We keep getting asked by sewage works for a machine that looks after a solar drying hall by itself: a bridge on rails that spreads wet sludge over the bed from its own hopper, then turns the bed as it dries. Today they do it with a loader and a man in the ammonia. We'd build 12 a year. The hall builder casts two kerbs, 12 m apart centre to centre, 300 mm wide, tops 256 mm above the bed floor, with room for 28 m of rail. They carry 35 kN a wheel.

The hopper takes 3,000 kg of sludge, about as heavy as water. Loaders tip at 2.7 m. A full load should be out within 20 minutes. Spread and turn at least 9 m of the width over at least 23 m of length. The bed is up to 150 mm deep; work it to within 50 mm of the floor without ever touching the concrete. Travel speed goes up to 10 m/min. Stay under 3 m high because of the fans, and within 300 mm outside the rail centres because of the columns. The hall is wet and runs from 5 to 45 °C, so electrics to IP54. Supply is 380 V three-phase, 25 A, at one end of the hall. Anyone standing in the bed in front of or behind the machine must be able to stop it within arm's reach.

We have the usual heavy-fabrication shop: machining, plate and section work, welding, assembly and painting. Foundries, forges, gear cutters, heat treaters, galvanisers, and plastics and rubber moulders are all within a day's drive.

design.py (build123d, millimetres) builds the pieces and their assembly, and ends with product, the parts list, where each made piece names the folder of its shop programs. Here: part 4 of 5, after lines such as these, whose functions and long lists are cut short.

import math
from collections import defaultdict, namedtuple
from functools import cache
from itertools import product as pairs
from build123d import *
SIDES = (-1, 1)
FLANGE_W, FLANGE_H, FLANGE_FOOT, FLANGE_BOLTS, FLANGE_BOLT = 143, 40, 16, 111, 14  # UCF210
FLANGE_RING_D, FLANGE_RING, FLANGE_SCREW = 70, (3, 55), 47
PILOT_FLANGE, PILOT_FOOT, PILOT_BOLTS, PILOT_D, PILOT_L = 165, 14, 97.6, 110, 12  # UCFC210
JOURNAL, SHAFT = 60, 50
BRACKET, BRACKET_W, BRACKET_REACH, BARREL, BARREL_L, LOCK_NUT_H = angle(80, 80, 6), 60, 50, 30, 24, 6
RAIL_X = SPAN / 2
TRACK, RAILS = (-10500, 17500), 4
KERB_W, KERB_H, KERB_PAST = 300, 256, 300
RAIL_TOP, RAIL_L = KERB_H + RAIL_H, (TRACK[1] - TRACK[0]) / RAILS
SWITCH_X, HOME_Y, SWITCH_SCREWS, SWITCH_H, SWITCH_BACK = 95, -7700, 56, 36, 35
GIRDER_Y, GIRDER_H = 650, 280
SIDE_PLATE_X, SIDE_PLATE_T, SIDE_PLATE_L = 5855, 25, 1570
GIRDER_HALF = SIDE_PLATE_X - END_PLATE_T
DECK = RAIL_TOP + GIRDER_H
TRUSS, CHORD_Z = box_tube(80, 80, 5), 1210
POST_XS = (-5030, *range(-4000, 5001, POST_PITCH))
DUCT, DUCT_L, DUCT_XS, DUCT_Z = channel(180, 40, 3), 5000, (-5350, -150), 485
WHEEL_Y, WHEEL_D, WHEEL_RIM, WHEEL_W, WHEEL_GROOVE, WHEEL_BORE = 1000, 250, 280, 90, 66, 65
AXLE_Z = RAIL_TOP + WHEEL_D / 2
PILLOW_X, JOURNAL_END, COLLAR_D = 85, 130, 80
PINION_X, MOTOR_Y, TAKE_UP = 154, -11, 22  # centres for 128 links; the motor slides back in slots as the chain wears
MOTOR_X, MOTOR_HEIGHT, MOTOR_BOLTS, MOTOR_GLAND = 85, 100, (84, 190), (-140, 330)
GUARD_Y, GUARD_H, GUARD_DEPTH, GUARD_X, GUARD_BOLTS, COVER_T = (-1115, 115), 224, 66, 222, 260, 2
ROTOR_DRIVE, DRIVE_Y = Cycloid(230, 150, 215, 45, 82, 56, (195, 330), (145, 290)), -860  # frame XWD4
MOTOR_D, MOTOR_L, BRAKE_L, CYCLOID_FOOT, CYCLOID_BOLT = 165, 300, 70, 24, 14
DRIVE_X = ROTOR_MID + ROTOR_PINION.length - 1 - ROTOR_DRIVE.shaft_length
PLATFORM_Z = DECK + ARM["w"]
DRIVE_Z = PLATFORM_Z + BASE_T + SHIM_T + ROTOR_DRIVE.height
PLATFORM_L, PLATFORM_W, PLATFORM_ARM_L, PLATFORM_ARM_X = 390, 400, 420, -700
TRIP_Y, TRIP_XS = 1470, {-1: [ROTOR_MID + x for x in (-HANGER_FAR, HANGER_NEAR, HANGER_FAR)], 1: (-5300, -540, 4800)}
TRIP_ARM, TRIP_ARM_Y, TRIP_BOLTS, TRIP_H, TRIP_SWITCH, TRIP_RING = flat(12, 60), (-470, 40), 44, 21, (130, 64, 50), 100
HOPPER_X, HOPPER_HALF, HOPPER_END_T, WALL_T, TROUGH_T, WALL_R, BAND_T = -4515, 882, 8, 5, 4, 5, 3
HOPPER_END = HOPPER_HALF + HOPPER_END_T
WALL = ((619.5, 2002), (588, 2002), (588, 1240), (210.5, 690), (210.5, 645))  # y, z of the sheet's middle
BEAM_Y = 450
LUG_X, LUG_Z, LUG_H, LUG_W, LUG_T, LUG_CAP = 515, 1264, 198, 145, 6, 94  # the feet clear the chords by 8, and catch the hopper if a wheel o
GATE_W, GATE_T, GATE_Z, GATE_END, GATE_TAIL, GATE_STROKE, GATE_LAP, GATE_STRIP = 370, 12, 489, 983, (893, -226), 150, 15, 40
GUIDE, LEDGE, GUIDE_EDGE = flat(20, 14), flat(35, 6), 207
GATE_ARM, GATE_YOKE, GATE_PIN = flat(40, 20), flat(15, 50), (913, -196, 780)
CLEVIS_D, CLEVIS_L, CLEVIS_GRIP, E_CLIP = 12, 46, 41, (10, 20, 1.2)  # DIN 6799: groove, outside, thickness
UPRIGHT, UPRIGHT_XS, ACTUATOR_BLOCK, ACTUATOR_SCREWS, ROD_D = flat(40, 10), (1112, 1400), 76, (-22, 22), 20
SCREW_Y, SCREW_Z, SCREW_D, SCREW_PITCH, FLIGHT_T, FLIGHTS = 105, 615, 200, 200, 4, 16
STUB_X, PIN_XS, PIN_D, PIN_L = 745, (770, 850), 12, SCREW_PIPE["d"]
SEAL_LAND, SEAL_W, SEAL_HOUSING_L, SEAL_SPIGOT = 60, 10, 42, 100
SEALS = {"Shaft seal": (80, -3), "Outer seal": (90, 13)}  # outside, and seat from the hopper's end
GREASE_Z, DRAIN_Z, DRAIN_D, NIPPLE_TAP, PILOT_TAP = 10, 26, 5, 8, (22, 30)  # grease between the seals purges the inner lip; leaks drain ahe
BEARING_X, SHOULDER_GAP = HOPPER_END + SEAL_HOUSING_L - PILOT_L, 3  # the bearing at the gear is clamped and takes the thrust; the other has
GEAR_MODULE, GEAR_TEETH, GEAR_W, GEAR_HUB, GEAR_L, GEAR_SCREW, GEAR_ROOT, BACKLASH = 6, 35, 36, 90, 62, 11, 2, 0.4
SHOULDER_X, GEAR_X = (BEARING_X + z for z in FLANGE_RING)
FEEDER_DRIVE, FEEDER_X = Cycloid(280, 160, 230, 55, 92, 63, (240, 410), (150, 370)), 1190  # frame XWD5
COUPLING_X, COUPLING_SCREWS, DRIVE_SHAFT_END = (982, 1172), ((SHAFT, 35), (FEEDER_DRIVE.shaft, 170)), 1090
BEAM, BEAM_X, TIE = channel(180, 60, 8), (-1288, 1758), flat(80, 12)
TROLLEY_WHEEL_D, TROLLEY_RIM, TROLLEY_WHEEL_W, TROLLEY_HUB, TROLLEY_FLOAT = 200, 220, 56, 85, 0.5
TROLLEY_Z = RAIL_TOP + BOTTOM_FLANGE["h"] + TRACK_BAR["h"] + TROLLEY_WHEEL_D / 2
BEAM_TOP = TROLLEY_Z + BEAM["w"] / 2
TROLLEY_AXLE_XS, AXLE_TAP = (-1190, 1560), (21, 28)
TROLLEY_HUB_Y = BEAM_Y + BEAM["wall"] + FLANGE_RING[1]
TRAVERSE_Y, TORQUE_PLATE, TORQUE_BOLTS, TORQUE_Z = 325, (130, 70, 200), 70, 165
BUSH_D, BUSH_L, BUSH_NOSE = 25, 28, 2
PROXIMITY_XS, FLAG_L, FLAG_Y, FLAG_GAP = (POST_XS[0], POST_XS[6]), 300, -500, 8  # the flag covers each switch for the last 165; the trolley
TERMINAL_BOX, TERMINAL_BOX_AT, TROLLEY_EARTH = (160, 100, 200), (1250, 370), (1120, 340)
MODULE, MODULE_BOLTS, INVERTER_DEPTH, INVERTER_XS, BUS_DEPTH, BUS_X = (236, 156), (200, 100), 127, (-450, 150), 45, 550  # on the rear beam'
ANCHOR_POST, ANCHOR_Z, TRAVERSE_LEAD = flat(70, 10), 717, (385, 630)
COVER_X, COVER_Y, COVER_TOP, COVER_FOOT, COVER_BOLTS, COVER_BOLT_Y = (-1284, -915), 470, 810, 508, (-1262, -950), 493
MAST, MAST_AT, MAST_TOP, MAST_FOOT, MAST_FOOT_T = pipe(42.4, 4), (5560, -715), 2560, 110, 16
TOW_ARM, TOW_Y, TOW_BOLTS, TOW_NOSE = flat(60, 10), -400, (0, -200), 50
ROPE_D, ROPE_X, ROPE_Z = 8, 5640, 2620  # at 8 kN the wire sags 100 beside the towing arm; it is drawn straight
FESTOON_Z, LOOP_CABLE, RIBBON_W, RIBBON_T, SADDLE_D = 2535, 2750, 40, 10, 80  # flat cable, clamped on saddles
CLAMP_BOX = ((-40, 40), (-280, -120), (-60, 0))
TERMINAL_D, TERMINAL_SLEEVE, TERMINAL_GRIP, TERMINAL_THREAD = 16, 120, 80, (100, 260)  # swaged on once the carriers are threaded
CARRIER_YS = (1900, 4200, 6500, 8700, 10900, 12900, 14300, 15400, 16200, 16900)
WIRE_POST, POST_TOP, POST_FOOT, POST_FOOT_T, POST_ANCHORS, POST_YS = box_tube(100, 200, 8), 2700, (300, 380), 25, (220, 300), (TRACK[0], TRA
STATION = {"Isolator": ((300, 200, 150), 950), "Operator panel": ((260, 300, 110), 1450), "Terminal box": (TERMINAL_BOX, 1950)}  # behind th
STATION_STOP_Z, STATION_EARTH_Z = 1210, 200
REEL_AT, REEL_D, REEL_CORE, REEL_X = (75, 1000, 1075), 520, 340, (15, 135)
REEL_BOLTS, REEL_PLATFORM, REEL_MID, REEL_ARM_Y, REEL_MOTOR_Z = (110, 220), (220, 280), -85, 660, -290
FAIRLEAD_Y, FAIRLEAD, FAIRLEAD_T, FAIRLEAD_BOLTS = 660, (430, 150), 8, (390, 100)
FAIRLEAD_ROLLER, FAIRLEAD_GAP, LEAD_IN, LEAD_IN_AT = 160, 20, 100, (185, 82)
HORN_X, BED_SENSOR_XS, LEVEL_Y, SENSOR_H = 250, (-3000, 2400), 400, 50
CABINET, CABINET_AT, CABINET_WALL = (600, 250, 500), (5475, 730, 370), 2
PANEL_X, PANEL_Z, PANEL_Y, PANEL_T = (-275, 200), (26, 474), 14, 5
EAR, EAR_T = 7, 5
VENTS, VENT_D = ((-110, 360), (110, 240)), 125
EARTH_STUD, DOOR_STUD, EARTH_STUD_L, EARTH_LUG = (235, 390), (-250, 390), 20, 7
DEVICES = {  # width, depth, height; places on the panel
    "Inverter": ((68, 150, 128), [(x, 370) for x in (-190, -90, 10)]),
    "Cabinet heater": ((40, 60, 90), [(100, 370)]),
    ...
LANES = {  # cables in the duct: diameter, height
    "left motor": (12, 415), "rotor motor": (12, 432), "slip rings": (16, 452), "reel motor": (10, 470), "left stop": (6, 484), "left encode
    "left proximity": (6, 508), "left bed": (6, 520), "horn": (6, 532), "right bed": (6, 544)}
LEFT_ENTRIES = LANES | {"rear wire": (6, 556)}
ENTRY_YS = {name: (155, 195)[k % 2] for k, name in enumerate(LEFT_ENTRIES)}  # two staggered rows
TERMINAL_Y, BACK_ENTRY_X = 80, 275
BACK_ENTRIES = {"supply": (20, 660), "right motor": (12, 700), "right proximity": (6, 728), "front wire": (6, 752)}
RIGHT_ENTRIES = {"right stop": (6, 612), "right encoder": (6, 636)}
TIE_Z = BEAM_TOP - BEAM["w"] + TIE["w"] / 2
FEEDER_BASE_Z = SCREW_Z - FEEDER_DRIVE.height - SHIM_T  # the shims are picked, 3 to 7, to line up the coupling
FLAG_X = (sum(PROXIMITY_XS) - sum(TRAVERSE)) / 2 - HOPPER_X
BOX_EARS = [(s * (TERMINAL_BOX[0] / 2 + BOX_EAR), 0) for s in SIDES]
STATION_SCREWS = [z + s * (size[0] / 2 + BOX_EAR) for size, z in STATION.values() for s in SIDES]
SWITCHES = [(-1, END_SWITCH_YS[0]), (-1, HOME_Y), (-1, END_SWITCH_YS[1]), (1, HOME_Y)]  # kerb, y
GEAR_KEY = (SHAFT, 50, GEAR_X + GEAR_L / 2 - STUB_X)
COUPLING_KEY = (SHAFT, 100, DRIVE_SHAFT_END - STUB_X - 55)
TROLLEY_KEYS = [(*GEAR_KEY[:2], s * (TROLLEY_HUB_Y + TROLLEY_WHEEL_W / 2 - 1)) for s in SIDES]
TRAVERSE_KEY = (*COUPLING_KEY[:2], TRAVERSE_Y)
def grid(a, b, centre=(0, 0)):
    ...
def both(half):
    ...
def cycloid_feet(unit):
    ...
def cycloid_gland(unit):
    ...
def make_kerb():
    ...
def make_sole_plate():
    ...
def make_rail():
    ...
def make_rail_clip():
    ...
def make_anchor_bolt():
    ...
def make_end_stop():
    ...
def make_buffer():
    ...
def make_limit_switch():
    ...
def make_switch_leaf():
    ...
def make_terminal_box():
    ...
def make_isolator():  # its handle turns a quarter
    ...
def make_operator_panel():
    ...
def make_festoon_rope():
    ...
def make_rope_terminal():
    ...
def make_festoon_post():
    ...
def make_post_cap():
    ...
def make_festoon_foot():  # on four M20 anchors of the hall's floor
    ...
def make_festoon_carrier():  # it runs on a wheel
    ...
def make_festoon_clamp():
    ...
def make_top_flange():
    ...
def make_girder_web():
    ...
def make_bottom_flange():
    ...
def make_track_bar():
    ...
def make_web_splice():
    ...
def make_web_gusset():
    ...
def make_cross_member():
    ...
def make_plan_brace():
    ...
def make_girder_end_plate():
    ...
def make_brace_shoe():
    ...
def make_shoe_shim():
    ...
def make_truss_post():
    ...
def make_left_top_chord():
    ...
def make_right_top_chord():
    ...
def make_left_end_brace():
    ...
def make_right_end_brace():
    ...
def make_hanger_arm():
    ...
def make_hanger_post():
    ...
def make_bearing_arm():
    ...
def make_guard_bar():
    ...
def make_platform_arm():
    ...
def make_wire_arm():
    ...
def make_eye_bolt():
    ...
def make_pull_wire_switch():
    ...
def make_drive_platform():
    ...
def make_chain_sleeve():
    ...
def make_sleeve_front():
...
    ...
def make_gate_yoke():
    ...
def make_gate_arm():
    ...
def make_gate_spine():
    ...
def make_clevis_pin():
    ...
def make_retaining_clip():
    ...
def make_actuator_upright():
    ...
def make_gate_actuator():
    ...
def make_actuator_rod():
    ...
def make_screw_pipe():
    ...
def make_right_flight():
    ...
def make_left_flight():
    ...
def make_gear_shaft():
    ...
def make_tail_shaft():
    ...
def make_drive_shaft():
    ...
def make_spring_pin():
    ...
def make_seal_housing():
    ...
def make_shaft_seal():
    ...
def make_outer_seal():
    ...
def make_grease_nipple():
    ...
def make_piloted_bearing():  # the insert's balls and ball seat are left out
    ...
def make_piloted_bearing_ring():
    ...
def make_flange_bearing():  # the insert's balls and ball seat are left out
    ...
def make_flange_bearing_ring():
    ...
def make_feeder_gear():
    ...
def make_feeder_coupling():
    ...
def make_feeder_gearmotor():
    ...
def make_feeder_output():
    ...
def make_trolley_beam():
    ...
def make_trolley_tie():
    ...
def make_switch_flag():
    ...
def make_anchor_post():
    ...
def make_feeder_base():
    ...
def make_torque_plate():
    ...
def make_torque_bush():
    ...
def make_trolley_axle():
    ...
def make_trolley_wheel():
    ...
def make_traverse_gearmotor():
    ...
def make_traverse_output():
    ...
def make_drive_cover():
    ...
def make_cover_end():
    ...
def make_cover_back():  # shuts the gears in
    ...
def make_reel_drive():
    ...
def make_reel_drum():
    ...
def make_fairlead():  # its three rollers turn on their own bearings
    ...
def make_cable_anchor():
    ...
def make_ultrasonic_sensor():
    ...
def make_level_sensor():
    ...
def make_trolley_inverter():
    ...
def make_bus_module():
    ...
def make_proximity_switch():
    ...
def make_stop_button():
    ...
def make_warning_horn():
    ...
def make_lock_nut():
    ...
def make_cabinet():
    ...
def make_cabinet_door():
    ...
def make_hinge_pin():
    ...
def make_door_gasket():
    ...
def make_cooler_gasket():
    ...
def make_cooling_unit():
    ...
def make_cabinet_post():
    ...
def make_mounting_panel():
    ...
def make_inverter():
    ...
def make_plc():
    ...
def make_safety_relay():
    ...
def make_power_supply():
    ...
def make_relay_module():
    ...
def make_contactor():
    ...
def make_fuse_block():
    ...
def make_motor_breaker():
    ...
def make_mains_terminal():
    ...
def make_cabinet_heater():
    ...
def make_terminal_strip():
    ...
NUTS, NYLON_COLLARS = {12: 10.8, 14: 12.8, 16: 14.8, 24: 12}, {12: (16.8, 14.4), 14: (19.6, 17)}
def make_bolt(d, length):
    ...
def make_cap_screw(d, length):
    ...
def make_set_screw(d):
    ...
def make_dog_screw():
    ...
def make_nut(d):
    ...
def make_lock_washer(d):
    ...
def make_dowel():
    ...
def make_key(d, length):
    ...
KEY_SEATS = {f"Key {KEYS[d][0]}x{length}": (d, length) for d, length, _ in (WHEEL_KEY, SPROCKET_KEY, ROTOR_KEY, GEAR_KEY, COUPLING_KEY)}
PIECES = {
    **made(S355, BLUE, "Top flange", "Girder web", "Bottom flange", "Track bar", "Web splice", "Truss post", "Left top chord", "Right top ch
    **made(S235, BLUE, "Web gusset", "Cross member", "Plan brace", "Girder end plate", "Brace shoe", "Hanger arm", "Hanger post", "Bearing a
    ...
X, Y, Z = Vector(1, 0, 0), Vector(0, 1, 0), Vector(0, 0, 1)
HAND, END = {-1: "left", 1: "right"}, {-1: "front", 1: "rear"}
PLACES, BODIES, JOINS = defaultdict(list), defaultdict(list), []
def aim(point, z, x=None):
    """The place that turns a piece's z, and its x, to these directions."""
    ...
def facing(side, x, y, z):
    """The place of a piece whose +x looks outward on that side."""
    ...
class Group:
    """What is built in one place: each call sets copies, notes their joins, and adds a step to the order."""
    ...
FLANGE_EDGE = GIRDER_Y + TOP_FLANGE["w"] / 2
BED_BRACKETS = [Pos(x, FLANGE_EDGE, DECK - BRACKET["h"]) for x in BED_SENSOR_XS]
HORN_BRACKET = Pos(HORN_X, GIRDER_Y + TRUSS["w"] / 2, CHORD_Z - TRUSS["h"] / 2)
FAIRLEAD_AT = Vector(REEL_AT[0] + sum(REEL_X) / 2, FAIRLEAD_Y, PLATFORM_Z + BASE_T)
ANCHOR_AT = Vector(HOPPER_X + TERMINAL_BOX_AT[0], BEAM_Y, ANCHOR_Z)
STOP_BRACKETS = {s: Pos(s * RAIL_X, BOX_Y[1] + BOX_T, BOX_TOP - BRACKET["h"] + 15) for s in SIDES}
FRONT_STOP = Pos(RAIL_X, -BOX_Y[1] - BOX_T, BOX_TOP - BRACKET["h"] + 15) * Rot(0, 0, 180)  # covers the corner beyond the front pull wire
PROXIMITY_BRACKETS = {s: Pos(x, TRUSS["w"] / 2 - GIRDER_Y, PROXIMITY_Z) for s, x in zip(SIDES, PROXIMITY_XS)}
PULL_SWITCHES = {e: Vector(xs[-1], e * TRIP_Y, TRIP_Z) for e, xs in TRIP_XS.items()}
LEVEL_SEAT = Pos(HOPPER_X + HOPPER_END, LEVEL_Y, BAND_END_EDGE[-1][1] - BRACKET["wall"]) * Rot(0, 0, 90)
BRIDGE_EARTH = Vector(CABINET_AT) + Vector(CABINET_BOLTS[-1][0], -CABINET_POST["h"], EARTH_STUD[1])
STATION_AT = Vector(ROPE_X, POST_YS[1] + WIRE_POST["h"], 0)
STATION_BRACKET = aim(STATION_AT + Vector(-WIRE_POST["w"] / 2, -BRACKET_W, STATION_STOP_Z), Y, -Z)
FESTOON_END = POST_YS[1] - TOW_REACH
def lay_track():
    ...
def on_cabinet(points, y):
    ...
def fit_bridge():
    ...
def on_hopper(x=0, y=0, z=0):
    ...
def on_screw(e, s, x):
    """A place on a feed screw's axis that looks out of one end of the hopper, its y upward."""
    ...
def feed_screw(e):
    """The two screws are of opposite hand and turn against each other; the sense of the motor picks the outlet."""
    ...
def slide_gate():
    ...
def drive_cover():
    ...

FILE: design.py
def weld_hopper():
    g = Group("hopper", "hopper")
    wall_y = WALL[1][0] + WALL_T / 2
    g.put("Trough", Pos(on_hopper()))
    g.weld("Gate guide", [Pos(on_hopper(0, y, GATE_Z + GUIDE["h"] / 2)) for y in both(GUIDE_EDGE - GUIDE["w"] / 2)], ["Trough"], -Z)
    g.weld("Gate ledge", [Pos(on_hopper(0, y, GATE_Z - LEDGE["h"] / 2)) for y in both(GUIDE_EDGE - LEDGE["w"] / 2)], ["Gate guide"], -Z)
    for s in SIDES:
        g.weld("Hopper end", Pos(on_hopper(s * (HOPPER_HALF + HOPPER_END_T / 2))), ["Trough"], X * s)
    g.weld("Hopper wall", [facing(e, *on_hopper()) for e in SIDES], ["Trough", "Hopper end"], Z, 1500)
    for e in SIDES:
        lugs = lambda y, z: [Pos(on_hopper(x, e * (wall_y + y), LUG_Z + z)) for x in both(LUG_X)]
        g.weld("Lug doubler", lugs(LUG_T / 2, 0), ["Hopper wall"], Y * e)
        g.weld("Lug post", lugs(LUG_T + TRUSS["w"] / 2, 0), ["Lug doubler"], Y * e)
        g.weld("Lug cap", lugs(LUG_CAP / 2, LUG_H) + lugs(LUG_CAP / 2, -LUG_T), ["Lug post", "Hopper wall"], Y * e)
    for s in SIDES:
        g.weld("Rim end", Pos(on_hopper(s * (HOPPER_END + BAND_T / 2))), ["Hopper end"], X * s)
    for e in SIDES:
        g.weld("Rim band", facing(e, *on_hopper()), ["Rim end", "Hopper wall"], Y * e)
        g.weld("Trolley beam", aim(on_hopper(0, e * BEAM_Y, TROLLEY_Z), Y * e, X), ["Hopper end"], Y * e)
    for s, x in zip(SIDES, BEAM_X):
        g.weld("Trolley tie", Pos(on_hopper(x + s * TIE["h"] / 2, 0, TIE_Z)), ["Trolley beam"], X * s)
    g.weld("Feeder base", Pos(on_hopper(z=FEEDER_BASE_Z)), ["Trolley beam"], -Z)
    g.weld("Torque plate", Pos(on_hopper(TROLLEY_AXLE_XS[0], BEAM_Y, TROLLEY_Z)), ["Trolley beam"])
    g.weld("Actuator upright", [Pos(on_hopper(x, GATE_PIN[1] - (ACTUATOR_BLOCK + UPRIGHT["h"]) / 2, GATE_PIN[2])) for x in UPRIGHT_XS], ["Feeder base"])
    g.weld("Sensor bracket", LEVEL_SEAT * Pos(0, 0, BRACKET["wall"]) * Rot(0, 180, 0), ["Rim end"])
    g.weld("Anchor post", Pos(ANCHOR_AT - Y * ANCHOR_POST["h"] / 2), ["Trolley beam"])
    g.weld("Switch flag", Pos(on_hopper(FLAG_X, FLAG_Y, BEAM_TOP + BRACKET["h"])) * Rot(180, 0, 0), ["Trolley beam"], -Y)
    for s in SIDES:
        g.weld("Seal housing", [on_screw(e, s, HOPPER_END) for e in SIDES], ["Hopper end"], X * s, 100)
    return g


def fit_screw(g, e):
    """Seals, shafts and bearings go on from outside; the spring pins are driven through the outlets."""
    body = f"{END[e]} feed screw"
    g.take(feed_screw(e), Z, 1900)
    for s, name in ((-1, "Gear shaft"), (1, "Drive shaft" if e > 0 else "Tail shaft")):
        for seal, (_, seat) in SEALS.items():
            g.join("press", seal, on_screw(e, s, HOPPER_END + seat), ["Seal housing"], X * s, 80)
        g.screws("Grease nipple", [on_hopper(s * (HOPPER_END + GREASE_Z), e * SCREW_Y, SCREW_Z + PILOT_FLANGE / 2)])
        g.put(name, on_screw(e, s, STUB_X), X * s, body=body)
        g.join("press", "Spring pin", [Pos(on_hopper(s * x, e * SCREW_Y, SCREW_Z)) for x in PIN_XS], [name], -Z, 300, body)
        bearing = on_screw(e, s, BEARING_X) * Rot(0, 0, -90)
        g.unit("Piloted bearing", bearing, "Piloted bearing ring", bearing, body, X * s)
        g.bolts(FLANGE_BOLT, 35, [(bearing * Pos(x, y, PILOT_L + PILOT_FOOT)).position for x, y in grid(PILOT_BOLTS, PILOT_BOLTS)], X * s)
        g.set_screw(10, bearing, SHAFT, FLANGE_SCREW, -X, body)
    gear = on_screw(e, -1, GEAR_X)
    g.key(on_screw(e, -1, STUB_X), GEAR_KEY, body)
    g.put("Feeder gear", gear, [X * -80, Z * 400], body=body)
    g.end_washer(gear * Pos(0, 0, GEAR_L), body)
    g.set_screw(10, gear, SHAFT, GEAR_SCREW, body=body)


def fit_feeder(g):
    for e in SIDES:
        fit_screw(g, e)
    g.take(slide_gate(), X, 2100)
    body, coupling, drive = "rear feed screw", on_screw(1, 1, COUPLING_X[0]), on_hopper(FEEDER_X, SCREW_Y, SCREW_Z)
    g.key(on_screw(1, 1, STUB_X), COUPLING_KEY, body)
    g.put("Feeder coupling", coupling, [X * 150, Z * 400], body=body)
    g.put("Foot shim", [facing(e, drive.X + FEEDER_DRIVE.base[0] / 2, drive.Y + y, FEEDER_BASE_Z) for e, (_, y) in zip(SIDES, cycloid_feet(FEEDER_DRIVE))])
    g.unit("Feeder gearmotor", facing(-1, *drive), "Feeder output", aim(drive, -X, Y), body, [X * 90, Z * 600])
    g.bolts(CYCLOID_BOLT, 45, [drive + Vector(-x, y, CYCLOID_FOOT - FEEDER_DRIVE.height) for x, y in cycloid_feet(FEEDER_DRIVE)])
    for d, z in COUPLING_SCREWS:
        g.set_screw(10, coupling, d, z, body=body)


def fit_hopper():
    g = weld_hopper()
    fit_feeder(g)
    pin = on_hopper(*GATE_PIN)
    g.unit("Gate actuator", Pos(HOPPER_X, pin.Y, pin.Z), "Actuator rod", Pos(pin), "gate")
    g.bolts(8, 20, [on_hopper(x, pin.Y - ACTUATOR_BLOCK / 2 - UPRIGHT["h"], pin.Z + z) for x in UPRIGHT_XS for z in ACTUATOR_SCREWS], -Y)
    head = pin - Y * (ROD_D / 2 + GATE_ARM["h"])
    g.screws("Clevis pin", [head], -Y, body="gate")
    g.put("Retaining clip", aim(head + Y * CLEVIS_GRIP, Y, -Z), Z, 60, "gate")
    for x, body in zip(TROLLEY_AXLE_XS, ("driven trolley axle", "idle trolley axle")):
        centre = on_hopper(x, 0, TROLLEY_Z)
        axle, shaft = aim(centre, Y, Z), Group(body, body)
        shaft.put("Trolley axle", axle)
        if x < 0:
            shaft.key(axle, TRAVERSE_KEY)
            eyes = [centre + Vector(u, BEAM_Y + BUSH_NOSE, TORQUE_Z) for u in both(TORQUE_BOLTS / 2)]
            g.join("press", "Torque bush", [aim(at, -Y) for at in eyes], ["Torque plate"], Y, 60)
            g.unit("Traverse gearmotor", Pos(centre + Y * TRAVERSE_Y), "Traverse output", axle * Pos(0, 0, TRAVERSE_Y), body)
            g.bolts(12, 45, eyes, Y)
        g.take(shaft, Y, 1300)
        for e, seat in zip(SIDES, TROLLEY_KEYS):
            bearing = aim(centre + Y * e * (BEAM_Y + BEAM["wall"]), Y * e, X * math.copysign(1, x))
            g.flange_bearing(bearing, body)
            g.set_screw(10, bearing, SHAFT, FLANGE_SCREW, -X, body)
            g.key(axle, seat, body)
            hub = aim(centre + Y * e * TROLLEY_HUB_Y, Y * e, Z)
            g.put("Trolley wheel", hub, Y * e, body=body)
            g.end_washer(hub * Pos(0, 0, TROLLEY_WHEEL_W + TROLLEY_FLOAT), body)
    g.take(drive_cover())
    g.bolts(8, 12, [on_hopper(x, y, BEAM_TOP + COVER_T) for x in COVER_BOLTS for y in both(COVER_BOLT_Y)])
    g.screws("Cable anchor", [ANCHOR_AT], Y)
    g.screws("Lock nut", [ANCHOR_AT - Y * ANCHOR_POST["h"]], -Y, 60)
    for name, xs in (("Trolley inverter", INVERTER_XS), ("Bus module", [BUS_X])):
        g.put(name, [Pos(on_hopper(x, BEAM_Y, TROLLEY_Z)) for x in xs], -Z)
        g.bolts(8, 20, [on_hopper(u, BEAM_Y + BEAM["wall"], z) for x in xs for u, z in grid(*MODULE_BOLTS, (x, TROLLEY_Z))], Y)
    g.bolts(8, 12, [on_hopper(*TROLLEY_EARTH, FEEDER_BASE_Z)])
    box = on_hopper(*TERMINAL_BOX_AT, FEEDER_BASE_Z)
    g.put("Terminal box", Pos(box))
    g.screws("Screw M6x12", [box + Vector(x, y, EAR_T) for x, y in BOX_EARS])
    g.fitting("Level sensor", LEVEL_SEAT, [X * -100, Z * 300])
    return g


def festoon_post(e):
    g = Group(f"{END[e]} festoon post", "track")
    place = facing(e, ROPE_X, POST_YS[e > 0] + e * WIRE_POST["h"] / 2, 0)
    g.put("Festoon foot", place)
    g.weld("Festoon post", place, ["Festoon foot"])
    g.weld("Post cap", place * Pos(0, 0, POST_TOP), ["Festoon post"])
    if e > 0:
        fit_station(g)
    return g


def fit_station(g):
    """The fixed end of the festoon, and the controls behind the bed."""
    clamp = facing(-1, ROPE_X, FESTOON_END, MAST_TOP)
    g.weld("Towing arm", clamp * Pos(0, 0, TOW_ARM["h"] / 2), ["Festoon post"], -Y)
    g.weld("Sensor bracket", STATION_BRACKET, ["Festoon post"], -X)
    g.festoon_clamp(clamp)
    g.fitting("Stop button", STATION_BRACKET)
    for name, (_, z) in STATION.items():
        g.put(name, aim(STATION_AT + Z * z, Y, Z), Y)
    g.screws("Screw M6x12", [STATION_AT + Vector(0, EAR_T, z) for z in STATION_SCREWS], Y, 300)
    g.bolts(8, 12, [STATION_AT + Z * STATION_EARTH_Z], Y)


def festoon():
    g = Group("festoon", "track")
    g.put("Festoon rope", Pos(ROPE_X, 0, ROPE_Z))
    for k, y in enumerate(CARRIER_YS, 1):
        g.put("Festoon carrier", Pos(ROPE_X, y, ROPE_Z), Y, POST_YS[1] + 100 - y, f"carrier {k}")
    for e, face in zip(SIDES, POST_YS):
        g.join("crimp", "Rope terminal", aim((ROPE_X, face, ROPE_Z), Y * e), ["Festoon rope"], Y * e)
        g.take(festoon_post(e), Y * e, 900)
        for out in (0, NUTS[TERMINAL_D]):  # nut and lock nut
            g.screws(f"Nut M{TERMINAL_D}", [(ROPE_X, face + e * (WIRE_POST["h"] + out), ROPE_Z)], Y * e)
    return g


def erect():
    g = lay_track()
    g.take(fit_bridge(), Z, 1000)
    g.take(fit_hopper(), [X * 250, Z * 2500])
    g.take(festoon(), Z, 3000)
    return g.steps


# ---------------------------------------------------------------- cables

def run(body, d, start, *moves):
    """Points of a cable that goes from corner to corner in bends of 3.5 diameters; a move is a point, or the coordinates that change."""
    corners = [Vector(start)]
    for move in moves:
        corners.append(Vector(*[move.get(axis, was) for axis, was in zip("xyz", corners[-1])]) if isinstance(move, dict) else Vector(move))
    ways = [(b - a).normalized() for a, b in zip(corners, corners[1:])]
    points = [(corners[0], ways[0])]
    for corner, a, b in zip(corners[1:], ways, ways[1:]):
        reach = 3.5 * d * math.tan(math.radians(a.get_angle(b)) / 2)
        points += [(corner - a * reach, a), (corner + b * reach, b)]
    return [[body, list(at), list(way)] for at, way in (*points, (corners[-1], ways[-1]))]


def cable(d, through, colour="black"):
    return {"d": d, "finish": f"{colour} rubber", "through": through}


def earth(body, *way):
    return cable(5, run(body, 5, *way), "green")


def fitting_at(bracket, z):
    return (bracket * Pos(0, BRACKET_REACH, BRACKET["wall"] + z)).position


def terminal(name, k=0, z=0):
    (_, depth, _), places = DEVICES[name]
    return Vector(CABINET_AT) + Vector(places[k][0], PANEL_Y + PANEL_T + depth, places[k][1] + z)


def across(s, z):
    """Close along a side plate, behind the buffers' stroke, to the top of the front girder."""
    return [dict(y=BEAM_Y + 100), dict(x=s * (SIDE_PLATE_X - 9), y=BEAM_Y - 20), dict(y=20 - BEAM_Y), dict(x=s * (GIRDER_HALF - 50), y=-BEAM_Y - 100), (s * (GIRDER_HALF - 190), 50 - GIRDER_Y, z)]


def to_pull_switch(e):
    x, y, z = PULL_SWITCHES[e]
    return [dict(x=x + 48), dict(y=y - e * 140), (x + 120, y - e * 70, z + TRIP_H), dict(y=y), dict(x=x + TRIP_SWITCH[0] / 2)]


def carriage_leads(s, x):
    """From behind the rear girder to the motor, proximity switch, stop button and encoder at one end."""
    switch, button = fitting_at(PROXIMITY_BRACKETS[s], SENSOR_H), fitting_at(STOP_BRACKETS[s], -BARREL_L)
    past_trolley = [dict(y=BEAM_Y + 100), dict(x=s * (SIDE_PLATE_X - 22), y=BEAM_Y + 20)]
    return {
        f"{HAND[s]} motor": [*past_trolley, dict(y=MOTOR_Y), dict(z=AXLE_Z + MOTOR_GLAND[1]), dict(x=s * (RAIL_X + MOTOR_X + MOTOR_GLAND[0]))],
        f"{HAND[s]} proximity": [*across(s, DECK + 4), dict(x=switch.X + s * 50), dict(z=switch.Z + 40), dict(x=switch.X, y=switch.Y), switch],
        f"{HAND[s]} stop": [dict(x=x), dict(y=button.Y), dict(x=button.X), button],
        f"{HAND[s]} encoder": [dict(x=x), dict(y=button.Y + 30), dict(x=s * (RAIL_X + JOURNAL_END + 20)), dict(y=WHEEL_Y + 80), dict(z=AXLE_Z), dict(y=WHEEL_Y + 38)]}


def festoon_loops(offset):
    """One strand of the flat cable, from the terminal box of one end clamp to that of the other."""
    hung = [("bridge", TOW_Y), *[(f"carrier {k}", y) for k, y in enumerate(CARRIER_YS, 1)], ("track", FESTOON_END)]
    point = lambda body, y, drop, slope=0: [body, [offset + (MAST_AT[0] if body == "bridge" else ROPE_X), y, FESTOON_Z - drop], [0, math.cos(slope), math.sin(slope)]]
    points, bend = [point("bridge", TOW_Y + CLAMP_BOX[1][1], 0), point(*hung[0], 0)], (SADDLE_D + RIBBON_T) / 2
    for (near, a), (far, b) in zip(hung, hung[1:]):
        sag = 0.44 * math.sqrt(LOOP_CABLE ** 2 - (b - a) ** 2)
        slope = math.atan(4 * sag / (b - a))
        along, drop = bend * math.sin(slope), bend * (1 - math.cos(slope))
        points += [point(near, a + along, drop, -slope), point(far, (a + b) / 2, sag), point(far, b - along, drop, slope), point(far, b, 0)]
    return [*points, point("track", FESTOON_END - CLAMP_BOX[1][1], 0)]


def bridge_cables():
    lane_y, behind, left_x = GIRDER_Y + 17, FLANGE_EDGE + 70, 20 - GIRDER_HALF
    left, right = carriage_leads(-1, left_x), carriage_leads(1, SIDE_PLATE_X - 2)
    gland, horn = Vector(DRIVE_X, DRIVE_Y, DRIVE_Z) + cycloid_gland(ROTOR_DRIVE), fitting_at(HORN_BRACKET, -BARREL_L)
    out = lambda x, z: [dict(x=x), dict(y=behind), dict(z=z)]
    to_reel = lambda x, z: [*out(x, z), dict(x=REEL_AT[0] + REEL_MID), dict(y=REEL_AT[1] - 125)]
    to_bed = lambda top: [dict(x=top.X + 70), dict(y=top.Y), dict(z=top.Z + 30), dict(x=top.X), top]
    ends = {
        "left motor": [*out(-5500, 700), dict(x=left_x), *left["left motor"]],
        "left proximity": [*out(-5540, 675), dict(x=left_x), *left["left proximity"]],
        "left stop": [*out(-5580, 635), *left["left stop"]],
        "left encoder": [*out(-5560, 650), *left["left encoder"]],
        "rotor motor": [*out(POST_XS[3] + 48, RAIL_TOP - 15), dict(y=-FLANGE_EDGE - 22), dict(z=DECK + 20), dict(x=PLATFORM_ARM_X - 90), dict(z=gland.Z), dict(x=gland.X), gland],
        "slip rings": to_reel(-220, 975), "reel motor": to_reel(-260, 1025), "horn": [*out(POST_XS[4] - 60, horn.Z - 50), dict(x=horn.X, y=horn.Y), horn],
        **{f"{HAND[s]} bed": to_bed(fitting_at(bracket, SENSOR_H)) for s, bracket in zip(SIDES, BED_BRACKETS)}}
    near, far, duct_end = terminal("Terminal strip"), terminal("Terminal strip", 1), DUCT_XS[1] + DUCT_L
    leave = lambda name: [(near.X, near.Y, LEFT_ENTRIES[name][1]), dict(y=CABINET_AT[1] + ENTRY_YS[name])]
    to_duct = [dict(x=duct_end + 255), dict(x=duct_end + 60, y=lane_y)]
    flank = lambda z: (far.X + DEVICES["Terminal strip"][0][0] / 2, CABINET_AT[1] + TERMINAL_Y, z)
    back = dict(x=CABINET_AT[0] + BACK_ENTRY_X)
    right["front wire"] = [*across(1, DECK + 15), *to_pull_switch(-1)]
    mains, clamp = terminal("Mains terminal", 0, 20), Vector(MAST_AT[0], TOW_Y + TOW_BOLTS[1], MAST_TOP + CLAMP_BOX[2][0])
    right["supply"] = [dict(y=BEAM_Y + 100), dict(x=GIRDER_HALF - 35, y=BEAM_Y), dict(y=MAST_AT[1]), dict(x=MAST_AT[0] + 34), dict(z=clamp.Z - 280), clamp - Z * 80, clamp]
    starts = {name: [flank(z), back] for name, (_, z) in BACK_ENTRIES.items()}
    starts["supply"] = [mains, dict(y=mains.Y + 75), dict(back, z=BACK_ENTRIES["supply"][1])]
    runs = {name: run("bridge", d, *leave(name), *to_duct, *ends[name]) for name, (d, _) in LANES.items()}
    runs |= {name: run("bridge", d, *starts[name], *right[name]) for name, (d, _) in BACK_ENTRIES.items()}
    runs |= {name: run("bridge", d, flank(z), *right[name]) for name, (d, z) in RIGHT_ENTRIES.items()}
    runs["rear wire"] = run("bridge", LEFT_ENTRIES["rear wire"][0], *leave("rear wire"), dict(x=duct_end + 150), dict(z=PLATFORM_Z - 20), *to_pull_switch(1))
    return [cable(d, runs[name]) for name, (d, _) in (BACK_ENTRIES | RIGHT_ENTRIES | LEFT_ENTRIES).items()]


def front_stop_cable():
    """The right front stop button is looped through the pull wire switch beside it."""
    (x, y, z), button = PULL_SWITCHES[-1], fitting_at(FRONT_STOP, -BARREL_L)
    return cable(6, run("bridge", 6, (x + TRIP_SWITCH[0] / 2, y - 20, z + TRIP_H), dict(x=x + 140), dict(y=y + 70), (x + 68, y + 140, DECK - 8), dict(y=-FLANGE_EDGE - 6),
                        dict(x=GIRDER_HALF - 49), dict(y=-GIRDER_Y - 170), dict(x=SIDE_PLATE_X + 13), dict(y=button.Y), dict(x=button.X), button))


def pull_wires():  # their tensioners and thimbles are left off
    return [cable(4, run("bridge", 4, (TRIP_XS[e][0], y, z + TRIP_H - 10), dict(x=TRIP_XS[e][1], z=z + TRIP_H), dict(x=x - TRIP_RING - 15)), "red") for e, (x, y, z) in PULL_SWITCHES.items()]


def hopper_cables():
    (x, y), (w, _, h) = TERMINAL_BOX_AT, TERMINAL_BOX
    (traverse, feeder), half, top = INVERTER_XS, MODULE[0] / 2, TROLLEY_Z + MODULE[1] / 2
    gland, level, actuator_end = cycloid_gland(FEEDER_DRIVE), fitting_at(LEVEL_SEAT, SENSOR_H), HOPPER_X + UPRIGHT_XS[1] + 25
    gland = on_hopper(FEEDER_X - gland.X, SCREW_Y - gland.Y, SCREW_Z + gland.Z)
    guide, lay = FAIRLEAD_AT + Vector(0, LEAD_IN_AT[0] + 25, LEAD_IN_AT[1] - LEAD_IN / 2 - 10), FAIRLEAD_Y - (FAIRLEAD_ROLLER + FAIRLEAD_GAP) / 2 - 10
    off_drum = Vector(guide.X, *REEL_AT[1:]) - Z.rotate(Axis.X, 43) * REEL_CORE / 2  # the turns on the drum are left off
    paid_out = run("bridge", 16, off_drum, guide, dict(y=lay), dict(x=guide.X - 100))
    lead = lambda d, *way: cable(d, run("hopper", d, *way))
    power, bus = y + 10, BEAM_Y - 20
    links = [(12, feeder, traverse, power), (6, feeder, traverse, bus), (6, BUS_X, feeder, bus)]
    return [
        cable(16, paid_out + run("hopper", 16, (ANCHOR_AT.X + 100, lay, ANCHOR_Z), dict(x=ANCHOR_AT.X), dict(y=y), dict(z=FEEDER_BASE_Z + h))),
        earth("hopper", on_hopper(x - w / 2, TROLLEY_EARTH[1], FEEDER_BASE_Z + 60), dict(x=HOPPER_X + TROLLEY_EARTH[0]), dict(z=FEEDER_BASE_Z + EARTH_LUG)),
        lead(12, on_hopper(x - w / 2, power, SCREW_Z), dict(x=HOPPER_X + feeder + 80), dict(z=top)),
        lead(6, on_hopper(x - w / 2, y + 35, SCREW_Z), dict(x=HOPPER_X + BUS_X + 250), dict(x=HOPPER_X + BUS_X + 80, y=bus), dict(z=top)),
        *[lead(d, on_hopper(a - half, v, TROLLEY_Z), dict(x=HOPPER_X + b + half)) for d, a, b, v in links],
        lead(12, on_hopper(traverse - 70, TRAVERSE_LEAD[0], top), dict(z=TRAVERSE_LEAD[1]), dict(x=HOPPER_X + TROLLEY_AXLE_XS[0] + 105), dict(y=TRAVERSE_Y - 140)),
        lead(12, on_hopper(feeder - 70, y - 20, top), dict(z=DECK + 10), dict(x=HOPPER_X + feeder + 100, y=y - 80), dict(x=gland.X), dict(z=505), dict(y=gland.Y - 60), dict(z=gland.Z), gland),
        lead(6, on_hopper(BUS_X, bus, top), dict(z=DECK + 30), dict(x=actuator_end + 45), dict(z=480), dict(y=GATE_PIN[1]), dict(z=GATE_PIN[2]), dict(x=actuator_end)),
        lead(6, level, dict(z=level.Z + 25), dict(x=HOPPER_X + HOPPER_END + 18), dict(z=DECK + 70), dict(x=HOPPER_X + BUS_X - 80, y=bus), dict(z=top))]


def panel_wires():
    links = [(("Terminal strip", 1, -70), ("Mains terminal", 0, 0)), (("Mains terminal", 0, -30), ("Contactor", 1, -20)), (("Contactor", 1, 0), ("Contactor", 0, 0)),
             (("Contactor", 0, -20), ("Motor breaker", 0, -20)), (("Motor breaker", 0, 20), ("Terminal strip", 0, 45)), (("Mains terminal", 0, -15), ("Fuse block", 0, 0)),
             (("Fuse block", 0, 15), ("Power supply", 0, -30)), (("Contactor", 0, 25), ("Fuse block", 0, -25)),
             (("Power supply", 0, 30), ("PLC", 0, 30)), (("Power supply", 0, 0), ("Safety relay", 0, 0)), (("Safety relay", 0, -30), ("Contactor", 1, 25)),
             (("Safety relay", 0, 30), ("Terminal strip", 1, -50)), (("PLC", 0, -30), ("Terminal strip", 0, 55)), (("PLC", 0, 10), ("Relay module", 0, -20)),
             (("Relay module", 0, 20), ("Terminal strip", 1, -30)), (("Fuse block", 0, -12), ("Terminal strip", 0, -22)), (("Fuse block", 0, 22), ("Cabinet heater", 0, -30))]
    links += [(("Fuse block", 0, 30), ("Inverter", k, 30)) for k in range(3)]
    links += [(("Inverter", k, -40), ("Terminal strip", int(k == 1), 70)) for k in range(3)]
    links += [(("Terminal strip", 0, 78), ("Terminal strip", 1, -10)), (("Power supply", 0, 15), ("Contactor", 1, 12)), (("Contactor", 0, 12), ("Relay module", 0, 0))]
    front = CABINET_AT[1] + CABINET[1] - 50
    return [cable(6, run("bridge", 6, a, dict(y=front + k % 5 * 7), dict(x=b.X, z=b.Z), b)) for k, (a, b) in enumerate((terminal(*a), terminal(*b)) for a, b in links)]


def earth_and_door_wires():
    """The two wires to the door hang in loops beside its hinges."""
    (stud,), (door,) = on_cabinet([EARTH_STUD], 0), on_cabinet([DOOR_STUD], CABINET[1] - EARTH_STUD_L)
    (cooler,) = on_cabinet([(VENTS[0][0] - 50, VENTS[0][1])], CABINET[1] + CABINET_WALL + 20)
    strip, fuses = terminal("Terminal strip", 1, 50), terminal("Fuse block", 0, 8)

    def to_door(start, end, z):
        fixed = run("bridge", 5, start, dict(y=door.Y - 50), dict(z=z), dict(x=door.X + 70), dict(z=z - 40))
        return fixed + run("door", 5, (door.X, door.Y - 30, z - 160), dict(z=end.Z), *[dict(x=end.X)] * (end.X != door.X), end)

    return [earth("bridge", strip, dict(y=strip.Y + 40), dict(x=stud.X), stud + Y * EARTH_STUD_L),
            earth("bridge", stud - Y * EARTH_STUD_L, dict(y=stud.Y - 55), dict(x=BRIDGE_EARTH.X), BRIDGE_EARTH - Y * EARTH_LUG),
            cable(5, to_door(strip - Z * 15, door, door.Z + 50), "green"), cable(5, to_door(fuses, cooler, door.Z + 20))]


def track_cables():
    """Each kerb's switches are looped on one cable that lies against the rail's web; each rail is bonded to the station's earth bolt."""
    lines, bolt = [], STATION_AT + Vector(0, EARTH_LUG, STATION_EARTH_Z)
    box = STATION_AT + Vector(0, 40, STATION["Terminal box"][1] - TERMINAL_BOX[0] / 2)
    for s in SIDES:
        ys, z = [y for kerb, y in SWITCHES if kerb == s], KERB_H + 28
        leave = lambda y, e: [(s * (RAIL_X + SWITCH_X - 22), y + e * (SWITCH_H / 2 + 1.5), z), (s * (RAIL_X + SWITCH_X - 22), y + e * 70, z), (s * (RAIL_X + 20), y + e * 170, z)]
        off_kerb = [dict(y=TRACK[1] - 350), (s * (RAIL_X + KERB_W / 2 - 18), TRACK[1] - 100, KERB_H + 4), dict(y=TRACK[1] + KERB_PAST + 30), dict(z=4)]
        up_post = [dict(x=ROPE_X + s * 200, y=box.Y - 130), dict(z=80), dict(x=ROPE_X + s * (WIRE_POST["w"] / 2 + 6), z=200), dict(z=box.Z - 190), dict(y=box.Y, z=box.Z - 110), box + Vector(s * 20, 0, -50), dict(z=box.Z)]
        lines += [cable(6, run("track", 6, *leave(a, 1), *reversed(leave(b, -1))), "white") for a, b in zip(ys, ys[1:])]
        lines += [cable(6, run("track", 6, *leave(ys[-1], 1), *off_kerb, *up_post), "white"),
                  earth("track", (s * (RAIL_X - 5.5), TRACK[1] - 60, z + 10), dict(x=s * (RAIL_X - KERB_W / 2 - 15)), dict(z=4), dict(y=bolt.Y + 140), dict(x=bolt.X), dict(z=bolt.Z), bolt)]
    return lines


def station_cables():
    (isolator, low), (panel, middle), (box, high) = STATION.values()
    at = lambda x, z: STATION_AT + Vector(x, 80, z)
    button, clamp = fitting_at(STATION_BRACKET, -BARREL_L), Vector(ROPE_X, FESTOON_END - TOW_BOLTS[1], MAST_TOP + CLAMP_BOX[2][0])
    return [cable(20, run("track", 20, at(isolator[1] / 2, low), dict(x=ROPE_X + 180), dict(z=high), at(box[1] / 2, high))),
            cable(20, run("track", 20, at(-box[1] / 2, high), dict(x=ROPE_X - 125), dict(y=clamp.Y), dict(z=high + 200), clamp - Z * 120, clamp)),
            cable(10, run("track", 10, at(0, middle + panel[0] / 2), at(0, high - box[0] / 2))),
            cable(6, run("track", 6, button, dict(y=button.Y - 30), dict(z=button.Z + 60), dict(y=STATION_AT.Y + 40), dict(z=middle - panel[0] / 2)))]


def cables():
    strands = [cable(RIBBON_T, festoon_loops(x - (RIBBON_W - RIBBON_T) / 2)) for x in range(0, RIBBON_W, RIBBON_T)]
    return station_cables() + strands + bridge_cables() + [front_stop_cable()] + hopper_cables() + track_cables() + panel_wires() + earth_and_door_wires() + pull_wires()


def copies(piece, places):
    return [place * piece for place in places]


if __name__ == "__main__":
    order = erect()
    assembly = Compound(children=[
        *copies(make_top_flange(), PLACES["Top flange"]),  # Top flange
        *copies(make_girder_web(), PLACES["Girder web"]),  # Girder web
        *copies(make_bottom_flange(), PLACES["Bottom flange"]),  # Bottom flange
        *copies(make_track_bar(), PLACES["Track bar"]),  # Track bar
        *copies(make_web_splice(), PLACES["Web splice"]),  # Web splice
        *copies(make_truss_post(), PLACES["Truss post"]),  # Truss post
        *copies(make_left_top_chord(), PLACES["Left top chord"]),  # Left top chord
        *copies(make_right_top_chord(), PLACES["Right top chord"]),  # Right top chord
        *copies(make_left_end_brace(), PLACES["Left end brace"]),  # Left end brace
        *copies(make_right_end_brace(), PLACES["Right end brace"]),  # Right end brace
        *copies(make_roller_bracket(), PLACES["Roller bracket"]),  # Roller bracket
        *copies(make_web_gusset(), PLACES["Web gusset"]),  # Web gusset
        *copies(make_cross_member(), PLACES["Cross member"]),  # Cross member
        *copies(make_plan_brace(), PLACES["Plan brace"]),  # Plan brace
        *copies(make_girder_end_plate(), PLACES["Girder end plate"]),  # Girder end plate
        *copies(make_brace_shoe(), PLACES["Brace shoe"]),  # Brace shoe
        *copies(make_hanger_arm(), PLACES["Hanger arm"]),  # Hanger arm
        *copies(make_hanger_post(), PLACES["Hanger post"]),  # Hanger post
        *copies(make_bearing_arm(), PLACES["Bearing arm"]),  # Bearing arm
        *copies(make_platform_arm(), PLACES["Platform arm"]),  # Platform arm
        *copies(make_wire_arm(), PLACES["Wire arm"]),  # Wire arm
        *copies(make_drive_platform(), PLACES["Drive platform"]),  # Drive platform
        *copies(make_chain_sleeve(), PLACES["Chain sleeve"]),  # Chain sleeve
        *copies(make_sleeve_front(), PLACES["Sleeve front"]),  # Sleeve front
        *copies(make_hood_bar(), PLACES["Hood bar"]),  # Hood bar
        *copies(make_chain_hood(), PLACES["Chain hood"]),  # Chain hood
        *copies(make_hood_end(), PLACES["Hood end"]),  # Hood end
        *copies(make_reel_platform(), PLACES["Reel platform"]),  # Reel platform
        *copies(make_fairlead_base(), PLACES["Fairlead base"]),  # Fairlead base
        *copies(make_cable_duct(), PLACES["Cable duct"]),  # Cable duct
        *copies(make_duct_finger(), PLACES["Duct finger"]),  # Duct finger
        *copies(make_sensor_bracket(), PLACES["Sensor bracket"]),  # Sensor bracket
        *copies(make_mast_foot(), PLACES["Mast foot"]),  # Mast foot
        *copies(make_cabinet_post(), PLACES["Cabinet post"]),  # Cabinet post
        *copies(make_carriage_side_plate(), PLACES["Carriage side plate"]),  # Carriage side plate
        *copies(make_wheel_box(), PLACES["Wheel box"]),  # Wheel box
        *copies(make_box_doubler(), PLACES["Box doubler"]),  # Box doubler
        *copies(make_box_cap(), PLACES["Box cap"]),  # Box cap
        *copies(make_box_floor(), PLACES["Box floor"]),  # Box floor
        *copies(make_bearing_pad(), PLACES["Bearing pad"]),  # Bearing pad
        *copies(make_motor_shelf(), PLACES["Motor shelf"]),  # Motor shelf
        *copies(make_shelf_rib(), PLACES["Shelf rib"]),  # Shelf rib
        *copies(make_carriage_tab(), PLACES["Carriage tab"]),  # Carriage tab
        *copies(make_chain_guard(), PLACES["Chain guard"]),  # Chain guard
        *copies(make_guard_spacer(), PLACES["Guard spacer"]),  # Guard spacer
        *copies(make_switch_striker(), PLACES["Switch striker"]),  # Switch striker
        *copies(make_hopper_wall(), PLACES["Hopper wall"]),  # Hopper wall
        *copies(make_hopper_end(), PLACES["Hopper end"]),  # Hopper end
        *copies(make_trough(), PLACES["Trough"]),  # Trough
        *copies(make_lug_doubler(), PLACES["Lug doubler"]),  # Lug doubler
        *copies(make_lug_post(), PLACES["Lug post"]),  # Lug post
        *copies(make_lug_cap(), PLACES["Lug cap"]),  # Lug cap
        *copies(make_gate_guide(), PLACES["Gate guide"]),  # Gate guide
        *copies(make_gate_ledge(), PLACES["Gate ledge"]),  # Gate ledge
        *copies(make_actuator_upright(), PLACES["Actuator upright"]),  # Actuator upright
        *copies(make_trolley_beam(), PLACES["Trolley beam"]),  # Trolley beam
        *copies(make_trolley_tie(), PLACES["Trolley tie"]),  # Trolley tie
        *copies(make_feeder_base(), PLACES["Feeder base"]),  # Feeder base
        *copies(make_torque_plate(), PLACES["Torque plate"]),  # Torque plate
        *copies(make_drive_cover(), PLACES["Drive cover"]),  # Drive cover
        *copies(make_cover_end(), PLACES["Cover end"]),  # Cover end
        *copies(make_cover_back(), PLACES["Cover back"]),  # Cover back
        *copies(make_seal_housing(), PLACES["Seal housing"]),  # Seal housing
        *copies(make_switch_flag(), PLACES["Switch flag"]),  # Switch flag
        *copies(make_anchor_post(), PLACES["Anchor post"]),  # Anchor post
        *copies(make_rim_band(), PLACES["Rim band"]),  # Rim band
        *copies(make_rim_end(), PLACES["Rim end"]),  # Rim end
        *copies(make_guard_bar(), PLACES["Guard bar"]),  # Guard bar
        *copies(make_mast(), PLACES["Mast"]),  # Mast

        *copies(make_towing_arm(), PLACES["Towing arm"]),  # Towing arm
        *copies(make_towing_fork(), PLACES["Towing fork"]),  # Towing fork
        *copies(make_festoon_post(), PLACES["Festoon post"]),  # Festoon post
        *copies(make_post_cap(), PLACES["Post cap"]),  # Post cap
        *copies(make_festoon_foot(), PLACES["Festoon foot"]),  # Festoon foot
        *copies(make_sole_plate(), PLACES["Sole plate"]),  # Sole plate
        *copies(make_rail_clip(), PLACES["Rail clip"]),  # Rail clip
        *copies(make_end_stop(), PLACES["End stop"]),  # End stop
        *copies(make_chain_pan(), PLACES["Chain pan"]),  # Chain pan
        *copies(make_pan_side(), PLACES["Pan side"]),  # Pan side
        *copies(make_rotor_tube(), PLACES["Rotor tube"]),  # Rotor tube
        *copies(make_outer_stub(), PLACES["Outer stub"]),  # Outer stub
        *copies(make_inner_stub(), PLACES["Inner stub"]),  # Inner stub
        *copies(make_tine(), PLACES["Tine"]),  # Tine
        *copies(make_end_washer(), PLACES["End washer"]),  # End washer
        *copies(make_foot_shim(), PLACES["Foot shim"]),  # Foot shim
        *copies(make_shoe_shim(), PLACES["Shoe shim"]),  # Shoe shim
        *copies(make_mounting_panel(), PLACES["Mounting panel"]),  # Mounting panel
        *copies(make_warning_plate(), PLACES["Warning plate"]),  # Warning plate
        *copies(make_travel_wheel(), PLACES["Travel wheel"]),  # Travel wheel
        *copies(make_trolley_wheel(), PLACES["Trolley wheel"]),  # Trolley wheel
        *copies(make_trolley_axle(), PLACES["Trolley axle"]),  # Trolley axle
        *copies(make_feeder_gear(), PLACES["Feeder gear"]),  # Feeder gear
        *copies(make_travel_sprocket(), PLACES["Travel sprocket"]),  # Travel sprocket
        *copies(make_wheel_sprocket(), PLACES["Wheel sprocket"]),  # Wheel sprocket
        *copies(make_drive_sprocket(), PLACES["Drive sprocket"]),  # Drive sprocket
        *copies(make_rotor_sprocket(), PLACES["Rotor sprocket"]),  # Rotor sprocket
        *copies(make_drive_axle(), PLACES["Drive axle"]),  # Drive axle
        *copies(make_idler_axle(), PLACES["Idler axle"]),  # Idler axle
        *copies(make_gate(), PLACES["Gate"]),  # Gate
        *copies(make_gate_arm(), PLACES["Gate arm"]),  # Gate arm
        *copies(make_gate_yoke(), PLACES["Gate yoke"]),  # Gate yoke
        *copies(make_gate_spine(), PLACES["Gate spine"]),  # Gate spine
        *copies(make_screw_pipe(), PLACES["Screw pipe"]),  # Screw pipe
        *copies(make_right_flight(), PLACES["Right flight"]),  # Right flight
        *copies(make_left_flight(), PLACES["Left flight"]),  # Left flight
        *copies(make_gear_shaft(), PLACES["Gear shaft"]),  # Gear shaft
        *copies(make_tail_shaft(), PLACES["Tail shaft"]),  # Tail shaft
        *copies(make_drive_shaft(), PLACES["Drive shaft"]),  # Drive shaft
        *copies(make_kerb(), PLACES["Kerb"]),  # Kerb
        *copies(make_rail(), PLACES["Rail"]),  # Rail
        *copies(make_anchor_bolt(), PLACES["Anchor bolt"]),  # Anchor bolt
        *copies(make_buffer(), PLACES["Buffer"]),  # Buffer
        *copies(make_limit_switch(), PLACES["Limit switch"]),  # Limit switch
        *copies(make_switch_leaf(), PLACES["Switch leaf"]),  # Switch leaf
        *copies(make_terminal_box(), PLACES["Terminal box"]),  # Terminal box
        *copies(make_isolator(), PLACES["Isolator"]),  # Isolator
        *copies(make_operator_panel(), PLACES["Operator panel"]),  # Operator panel
        *copies(make_pull_wire_switch(), PLACES["Pull wire switch"]),  # Pull wire switch
        *copies(make_eye_bolt(), PLACES["Eye bolt"]),  # Eye bolt
        *copies(make_festoon_rope(), PLACES["Festoon rope"]),  # Festoon rope
        *copies(make_rope_terminal(), PLACES["Rope terminal"]),  # Rope terminal
        *copies(make_festoon_carrier(), PLACES["Festoon carrier"]),  # Festoon carrier
        *copies(make_festoon_clamp(), PLACES["Festoon clamp"]),  # Festoon clamp
        *copies(make_pillow_block(), PLACES["Pillow block"]),  # Pillow block
        *copies(make_pillow_bearing_ring(), PLACES["Pillow bearing ring"]),  # Pillow bearing ring
        *copies(make_guide_roller(), PLACES["Guide roller"]),  # Guide roller
        *copies(make_flange_bearing(), PLACES["Flange bearing"]),  # Flange bearing
        *copies(make_flange_bearing_ring(), PLACES["Flange bearing ring"]),  # Flange bearing ring
        *copies(make_piloted_bearing(), PLACES["Piloted bearing"]),  # Piloted bearing
        *copies(make_piloted_bearing_ring(), PLACES["Piloted bearing ring"]),  # Piloted bearing ring
        *copies(make_travel_gearmotor(), PLACES["Travel gearmotor"]),  # Travel gearmotor
        *copies(make_travel_output(), PLACES["Travel output"]),  # Travel output
        *copies(make_travel_chain(), PLACES["Travel chain"]),  # Travel chain
        *copies(make_wheel_encoder(), PLACES["Wheel encoder"]),  # Wheel encoder
        *copies(make_encoder_hub(), PLACES["Encoder hub"]),  # Encoder hub
        *copies(make_rotor_gearmotor(), PLACES["Rotor gearmotor"]),  # Rotor gearmotor
        *copies(make_rotor_output(), PLACES["Rotor output"]),  # Rotor output
        *copies(make_rotor_chain(), PLACES["Rotor chain"]),  # Rotor chain
        *copies(make_feeder_gearmotor(), PLACES["Feeder gearmotor"]),  # Feeder gearmotor
        *copies(make_feeder_output(), PLACES["Feeder output"]),  # Feeder output
        *copies(make_feeder_coupling(), PLACES["Feeder coupling"]),  # Feeder coupling
        *copies(make_traverse_gearmotor(), PLACES["Traverse gearmotor"]),  # Traverse gearmotor
        *copies(make_traverse_output(), PLACES["Traverse output"]),  # Traverse output
        *copies(make_torque_bush(), PLACES["Torque bush"]),  # Torque bush
        *copies(make_gate_actuator(), PLACES["Gate actuator"]),  # Gate actuator
        *copies(make_actuator_rod(), PLACES["Actuator rod"]),  # Actuator rod
        *copies(make_shaft_seal(), PLACES["Shaft seal"]),  # Shaft seal
        *copies(make_outer_seal(), PLACES["Outer seal"]),  # Outer seal
        *copies(make_grease_nipple(), PLACES["Grease nipple"]),  # Grease nipple
        *copies(make_spring_pin(), PLACES["Spring pin"]),  # Spring pin
        *copies(make_oblong_plug(), PLACES["Oblong plug"]),  # Oblong plug
        *copies(make_reel_drive(), PLACES["Reel drive"]),  # Reel drive
        *copies(make_reel_drum(), PLACES["Reel drum"]),  # Reel drum
        *copies(make_fairlead(), PLACES["Fairlead"]),  # Fairlead
        *copies(make_cable_anchor(), PLACES["Cable anchor"]),  # Cable anchor
        *copies(make_ultrasonic_sensor(), PLACES["Ultrasonic sensor"]),  # Ultrasonic sensor
        *copies(make_level_sensor(), PLACES["Level sensor"]),  # Level sensor
        *copies(make_trolley_inverter(), PLACES["Trolley inverter"]),  # Trolley inverter
        *copies(make_bus_module(), PLACES["Bus module"]),  # Bus module
        *copies(make_proximity_switch(), PLACES["Proximity switch"]),  # Proximity switch
        *copies(make_stop_button(), PLACES["Stop button"]),  # Stop button
        *copies(make_warning_horn(), PLACES["Warning horn"]),  # Warning horn
        *copies(make_lock_nut(), PLACES["Lock nut"]),  # Lock nut
        *copies(make_cabinet(), PLACES["Cabinet"]),  # Cabinet
        *copies(make_cabinet_door(), PLACES["Cabinet door"]),  # Cabinet door
        *copies(make_hinge_pin(), PLACES["Hinge pin"]),  # Hinge pin
        *copies(make_door_gasket(), PLACES["Door gasket"]),  # Door gasket
        *copies(make_cooler_gasket(), PLACES["Cooler gasket"]),  # Cooler gasket
        *copies(make_inverter(), PLACES["Inverter"]),  # Inverter
        *copies(make_plc(), PLACES["PLC"]),  # PLC
        *copies(make_safety_relay(), PLACES["Safety relay"]),  # Safety relay
        *copies(make_power_supply(), PLACES["Power supply"]),  # Power supply
        *copies(make_relay_module(), PLACES["Relay module"]),  # Relay module
        *copies(make_contactor(), PLACES["Contactor"]),  # Contactor
        *copies(make_fuse_block(), PLACES["Fuse block"]),  # Fuse block
        *copies(make_cooling_unit(), PLACES["Cooling unit"]),  # Cooling unit
        *copies(make_cabinet_heater(), PLACES["Cabinet heater"]),  # Cabinet heater
        *copies(make_motor_breaker(), PLACES["Motor breaker"]),  # Motor breaker
        *copies(make_mains_terminal(), PLACES["Mains terminal"]),  # Mains terminal
        *copies(make_terminal_strip(), PLACES["Terminal strip"]),  # Terminal strip
        *copies(make_bolt(8, 12), PLACES["Bolt M8x12"]),  # Bolt M8x12
        *copies(make_bolt(8, 16), PLACES["Bolt M8x16"]),  # Bolt M8x16
        *copies(make_bolt(8, 20), PLACES["Bolt M8x20"]),  # Bolt M8x20
        *copies(make_bolt(8, 25), PLACES["Bolt M8x25"]),  # Bolt M8x25
        *copies(make_bolt(8, 100), PLACES["Bolt M8x100"]),  # Bolt M8x100
        *copies(make_bolt(12, 25), PLACES["Bolt M12x25"]),  # Bolt M12x25
        *copies(make_bolt(12, 35), PLACES["Bolt M12x35"]),  # Bolt M12x35
        *copies(make_bolt(12, 45), PLACES["Bolt M12x45"]),  # Bolt M12x45
        *copies(make_bolt(12, 55), PLACES["Bolt M12x55"]),  # Bolt M12x55
        *copies(make_bolt(14, 35), PLACES["Bolt M14x35"]),  # Bolt M14x35
        *copies(make_bolt(14, 45), PLACES["Bolt M14x45"]),  # Bolt M14x45
        *copies(make_bolt(16, 45), PLACES["Bolt M16x45"]),  # Bolt M16x45
        *copies(make_bolt(20, 40), PLACES["Bolt M20x40"]),  # Bolt M20x40
        *copies(make_cap_screw(4, 10), PLACES["Screw M4x10"]),  # Screw M4x10
        *copies(make_cap_screw(6, 12), PLACES["Screw M6x12"]),  # Screw M6x12
        *copies(make_set_screw(8), PLACES["Set screw M8"]),  # Set screw M8
        *copies(make_set_screw(10), PLACES["Set screw M10"]),  # Set screw M10
        *copies(make_key(*KEY_SEATS["Key 18x70"]), PLACES["Key 18x70"]),  # Key 18x70
        *copies(make_key(*KEY_SEATS["Key 14x50"]), PLACES["Key 14x50"]),  # Key 14x50
        *copies(make_key(*KEY_SEATS["Key 18x40"]), PLACES["Key 18x40"]),  # Key 18x40
        *copies(make_key(*KEY_SEATS["Key 14x100"]), PLACES["Key 14x100"]),  # Key 14x100
        *copies(make_nut(12), PLACES["Nut M12"]),  # Nut M12
        *copies(make_nut(14), PLACES["Nut M14"]),  # Nut M14
        *copies(make_nut(16), PLACES["Nut M16"]),  # Nut M16
        *copies(make_nut(24), PLACES["Nut M24"]),  # Nut M24
        *copies(make_lock_washer(8), PLACES["Lock washer M8"]),  # Lock washer M8
        *copies(make_lock_washer(12), PLACES["Lock washer M12"]),  # Lock washer M12
        *copies(make_lock_washer(14), PLACES["Lock washer M14"]),  # Lock washer M14
        *copies(make_lock_washer(16), PLACES["Lock washer M16"]),  # Lock washer M16
        *copies(make_lock_washer(20), PLACES["Lock washer M20"]),  # Lock washer M20
        *copies(make_dowel(), PLACES["Dowel"]),  # Dowel
        *copies(make_clevis_pin(), PLACES["Clevis pin"]),  # Clevis pin
        *copies(make_retaining_clip(), PLACES["Retaining clip"]),  # Retaining clip
        *copies(make_dog_screw(), PLACES["Dog screw"]),  # Dog screw
    ])

    def hinge(name, on, at, moves=None):
        return {"name": name, "type": "hinge", "on": on, "moves": moves or name, "at": list(at), "axis": [1, 0, 0]}

    def hub(d, start):
        return {"general": "ISO 2768-mK", "datums": [[-0.65 * d, 0, start], [-d / 2, 0, start + 20]], "features": [{"at": [-d / 2, 0, start + 20], "size": "H7", "ra": 1.6}]}

    def seats(*lands):
        return {"general": "ISO 2768-mK", "features": [{"at": [-d / 2, 0, end - 8], "size": "h7", "ra": 1.6} for d, end in lands]}

    def sealed(steps):
        fits = seats(steps[1], steps[-1])
        fits["features"].append({"at": [-SEAL_LAND / 2, 0, steps[2][1] - 15], "size": "h9", "ra": 0.4})
        return fits

    product = {
        "name": "Rail-mounted sludge spreading and turning bridge (gantry robot)",
        "yearly": 12,
        "pieces": PIECES,
        "bodies": BODIES,
        "joins": JOINS,
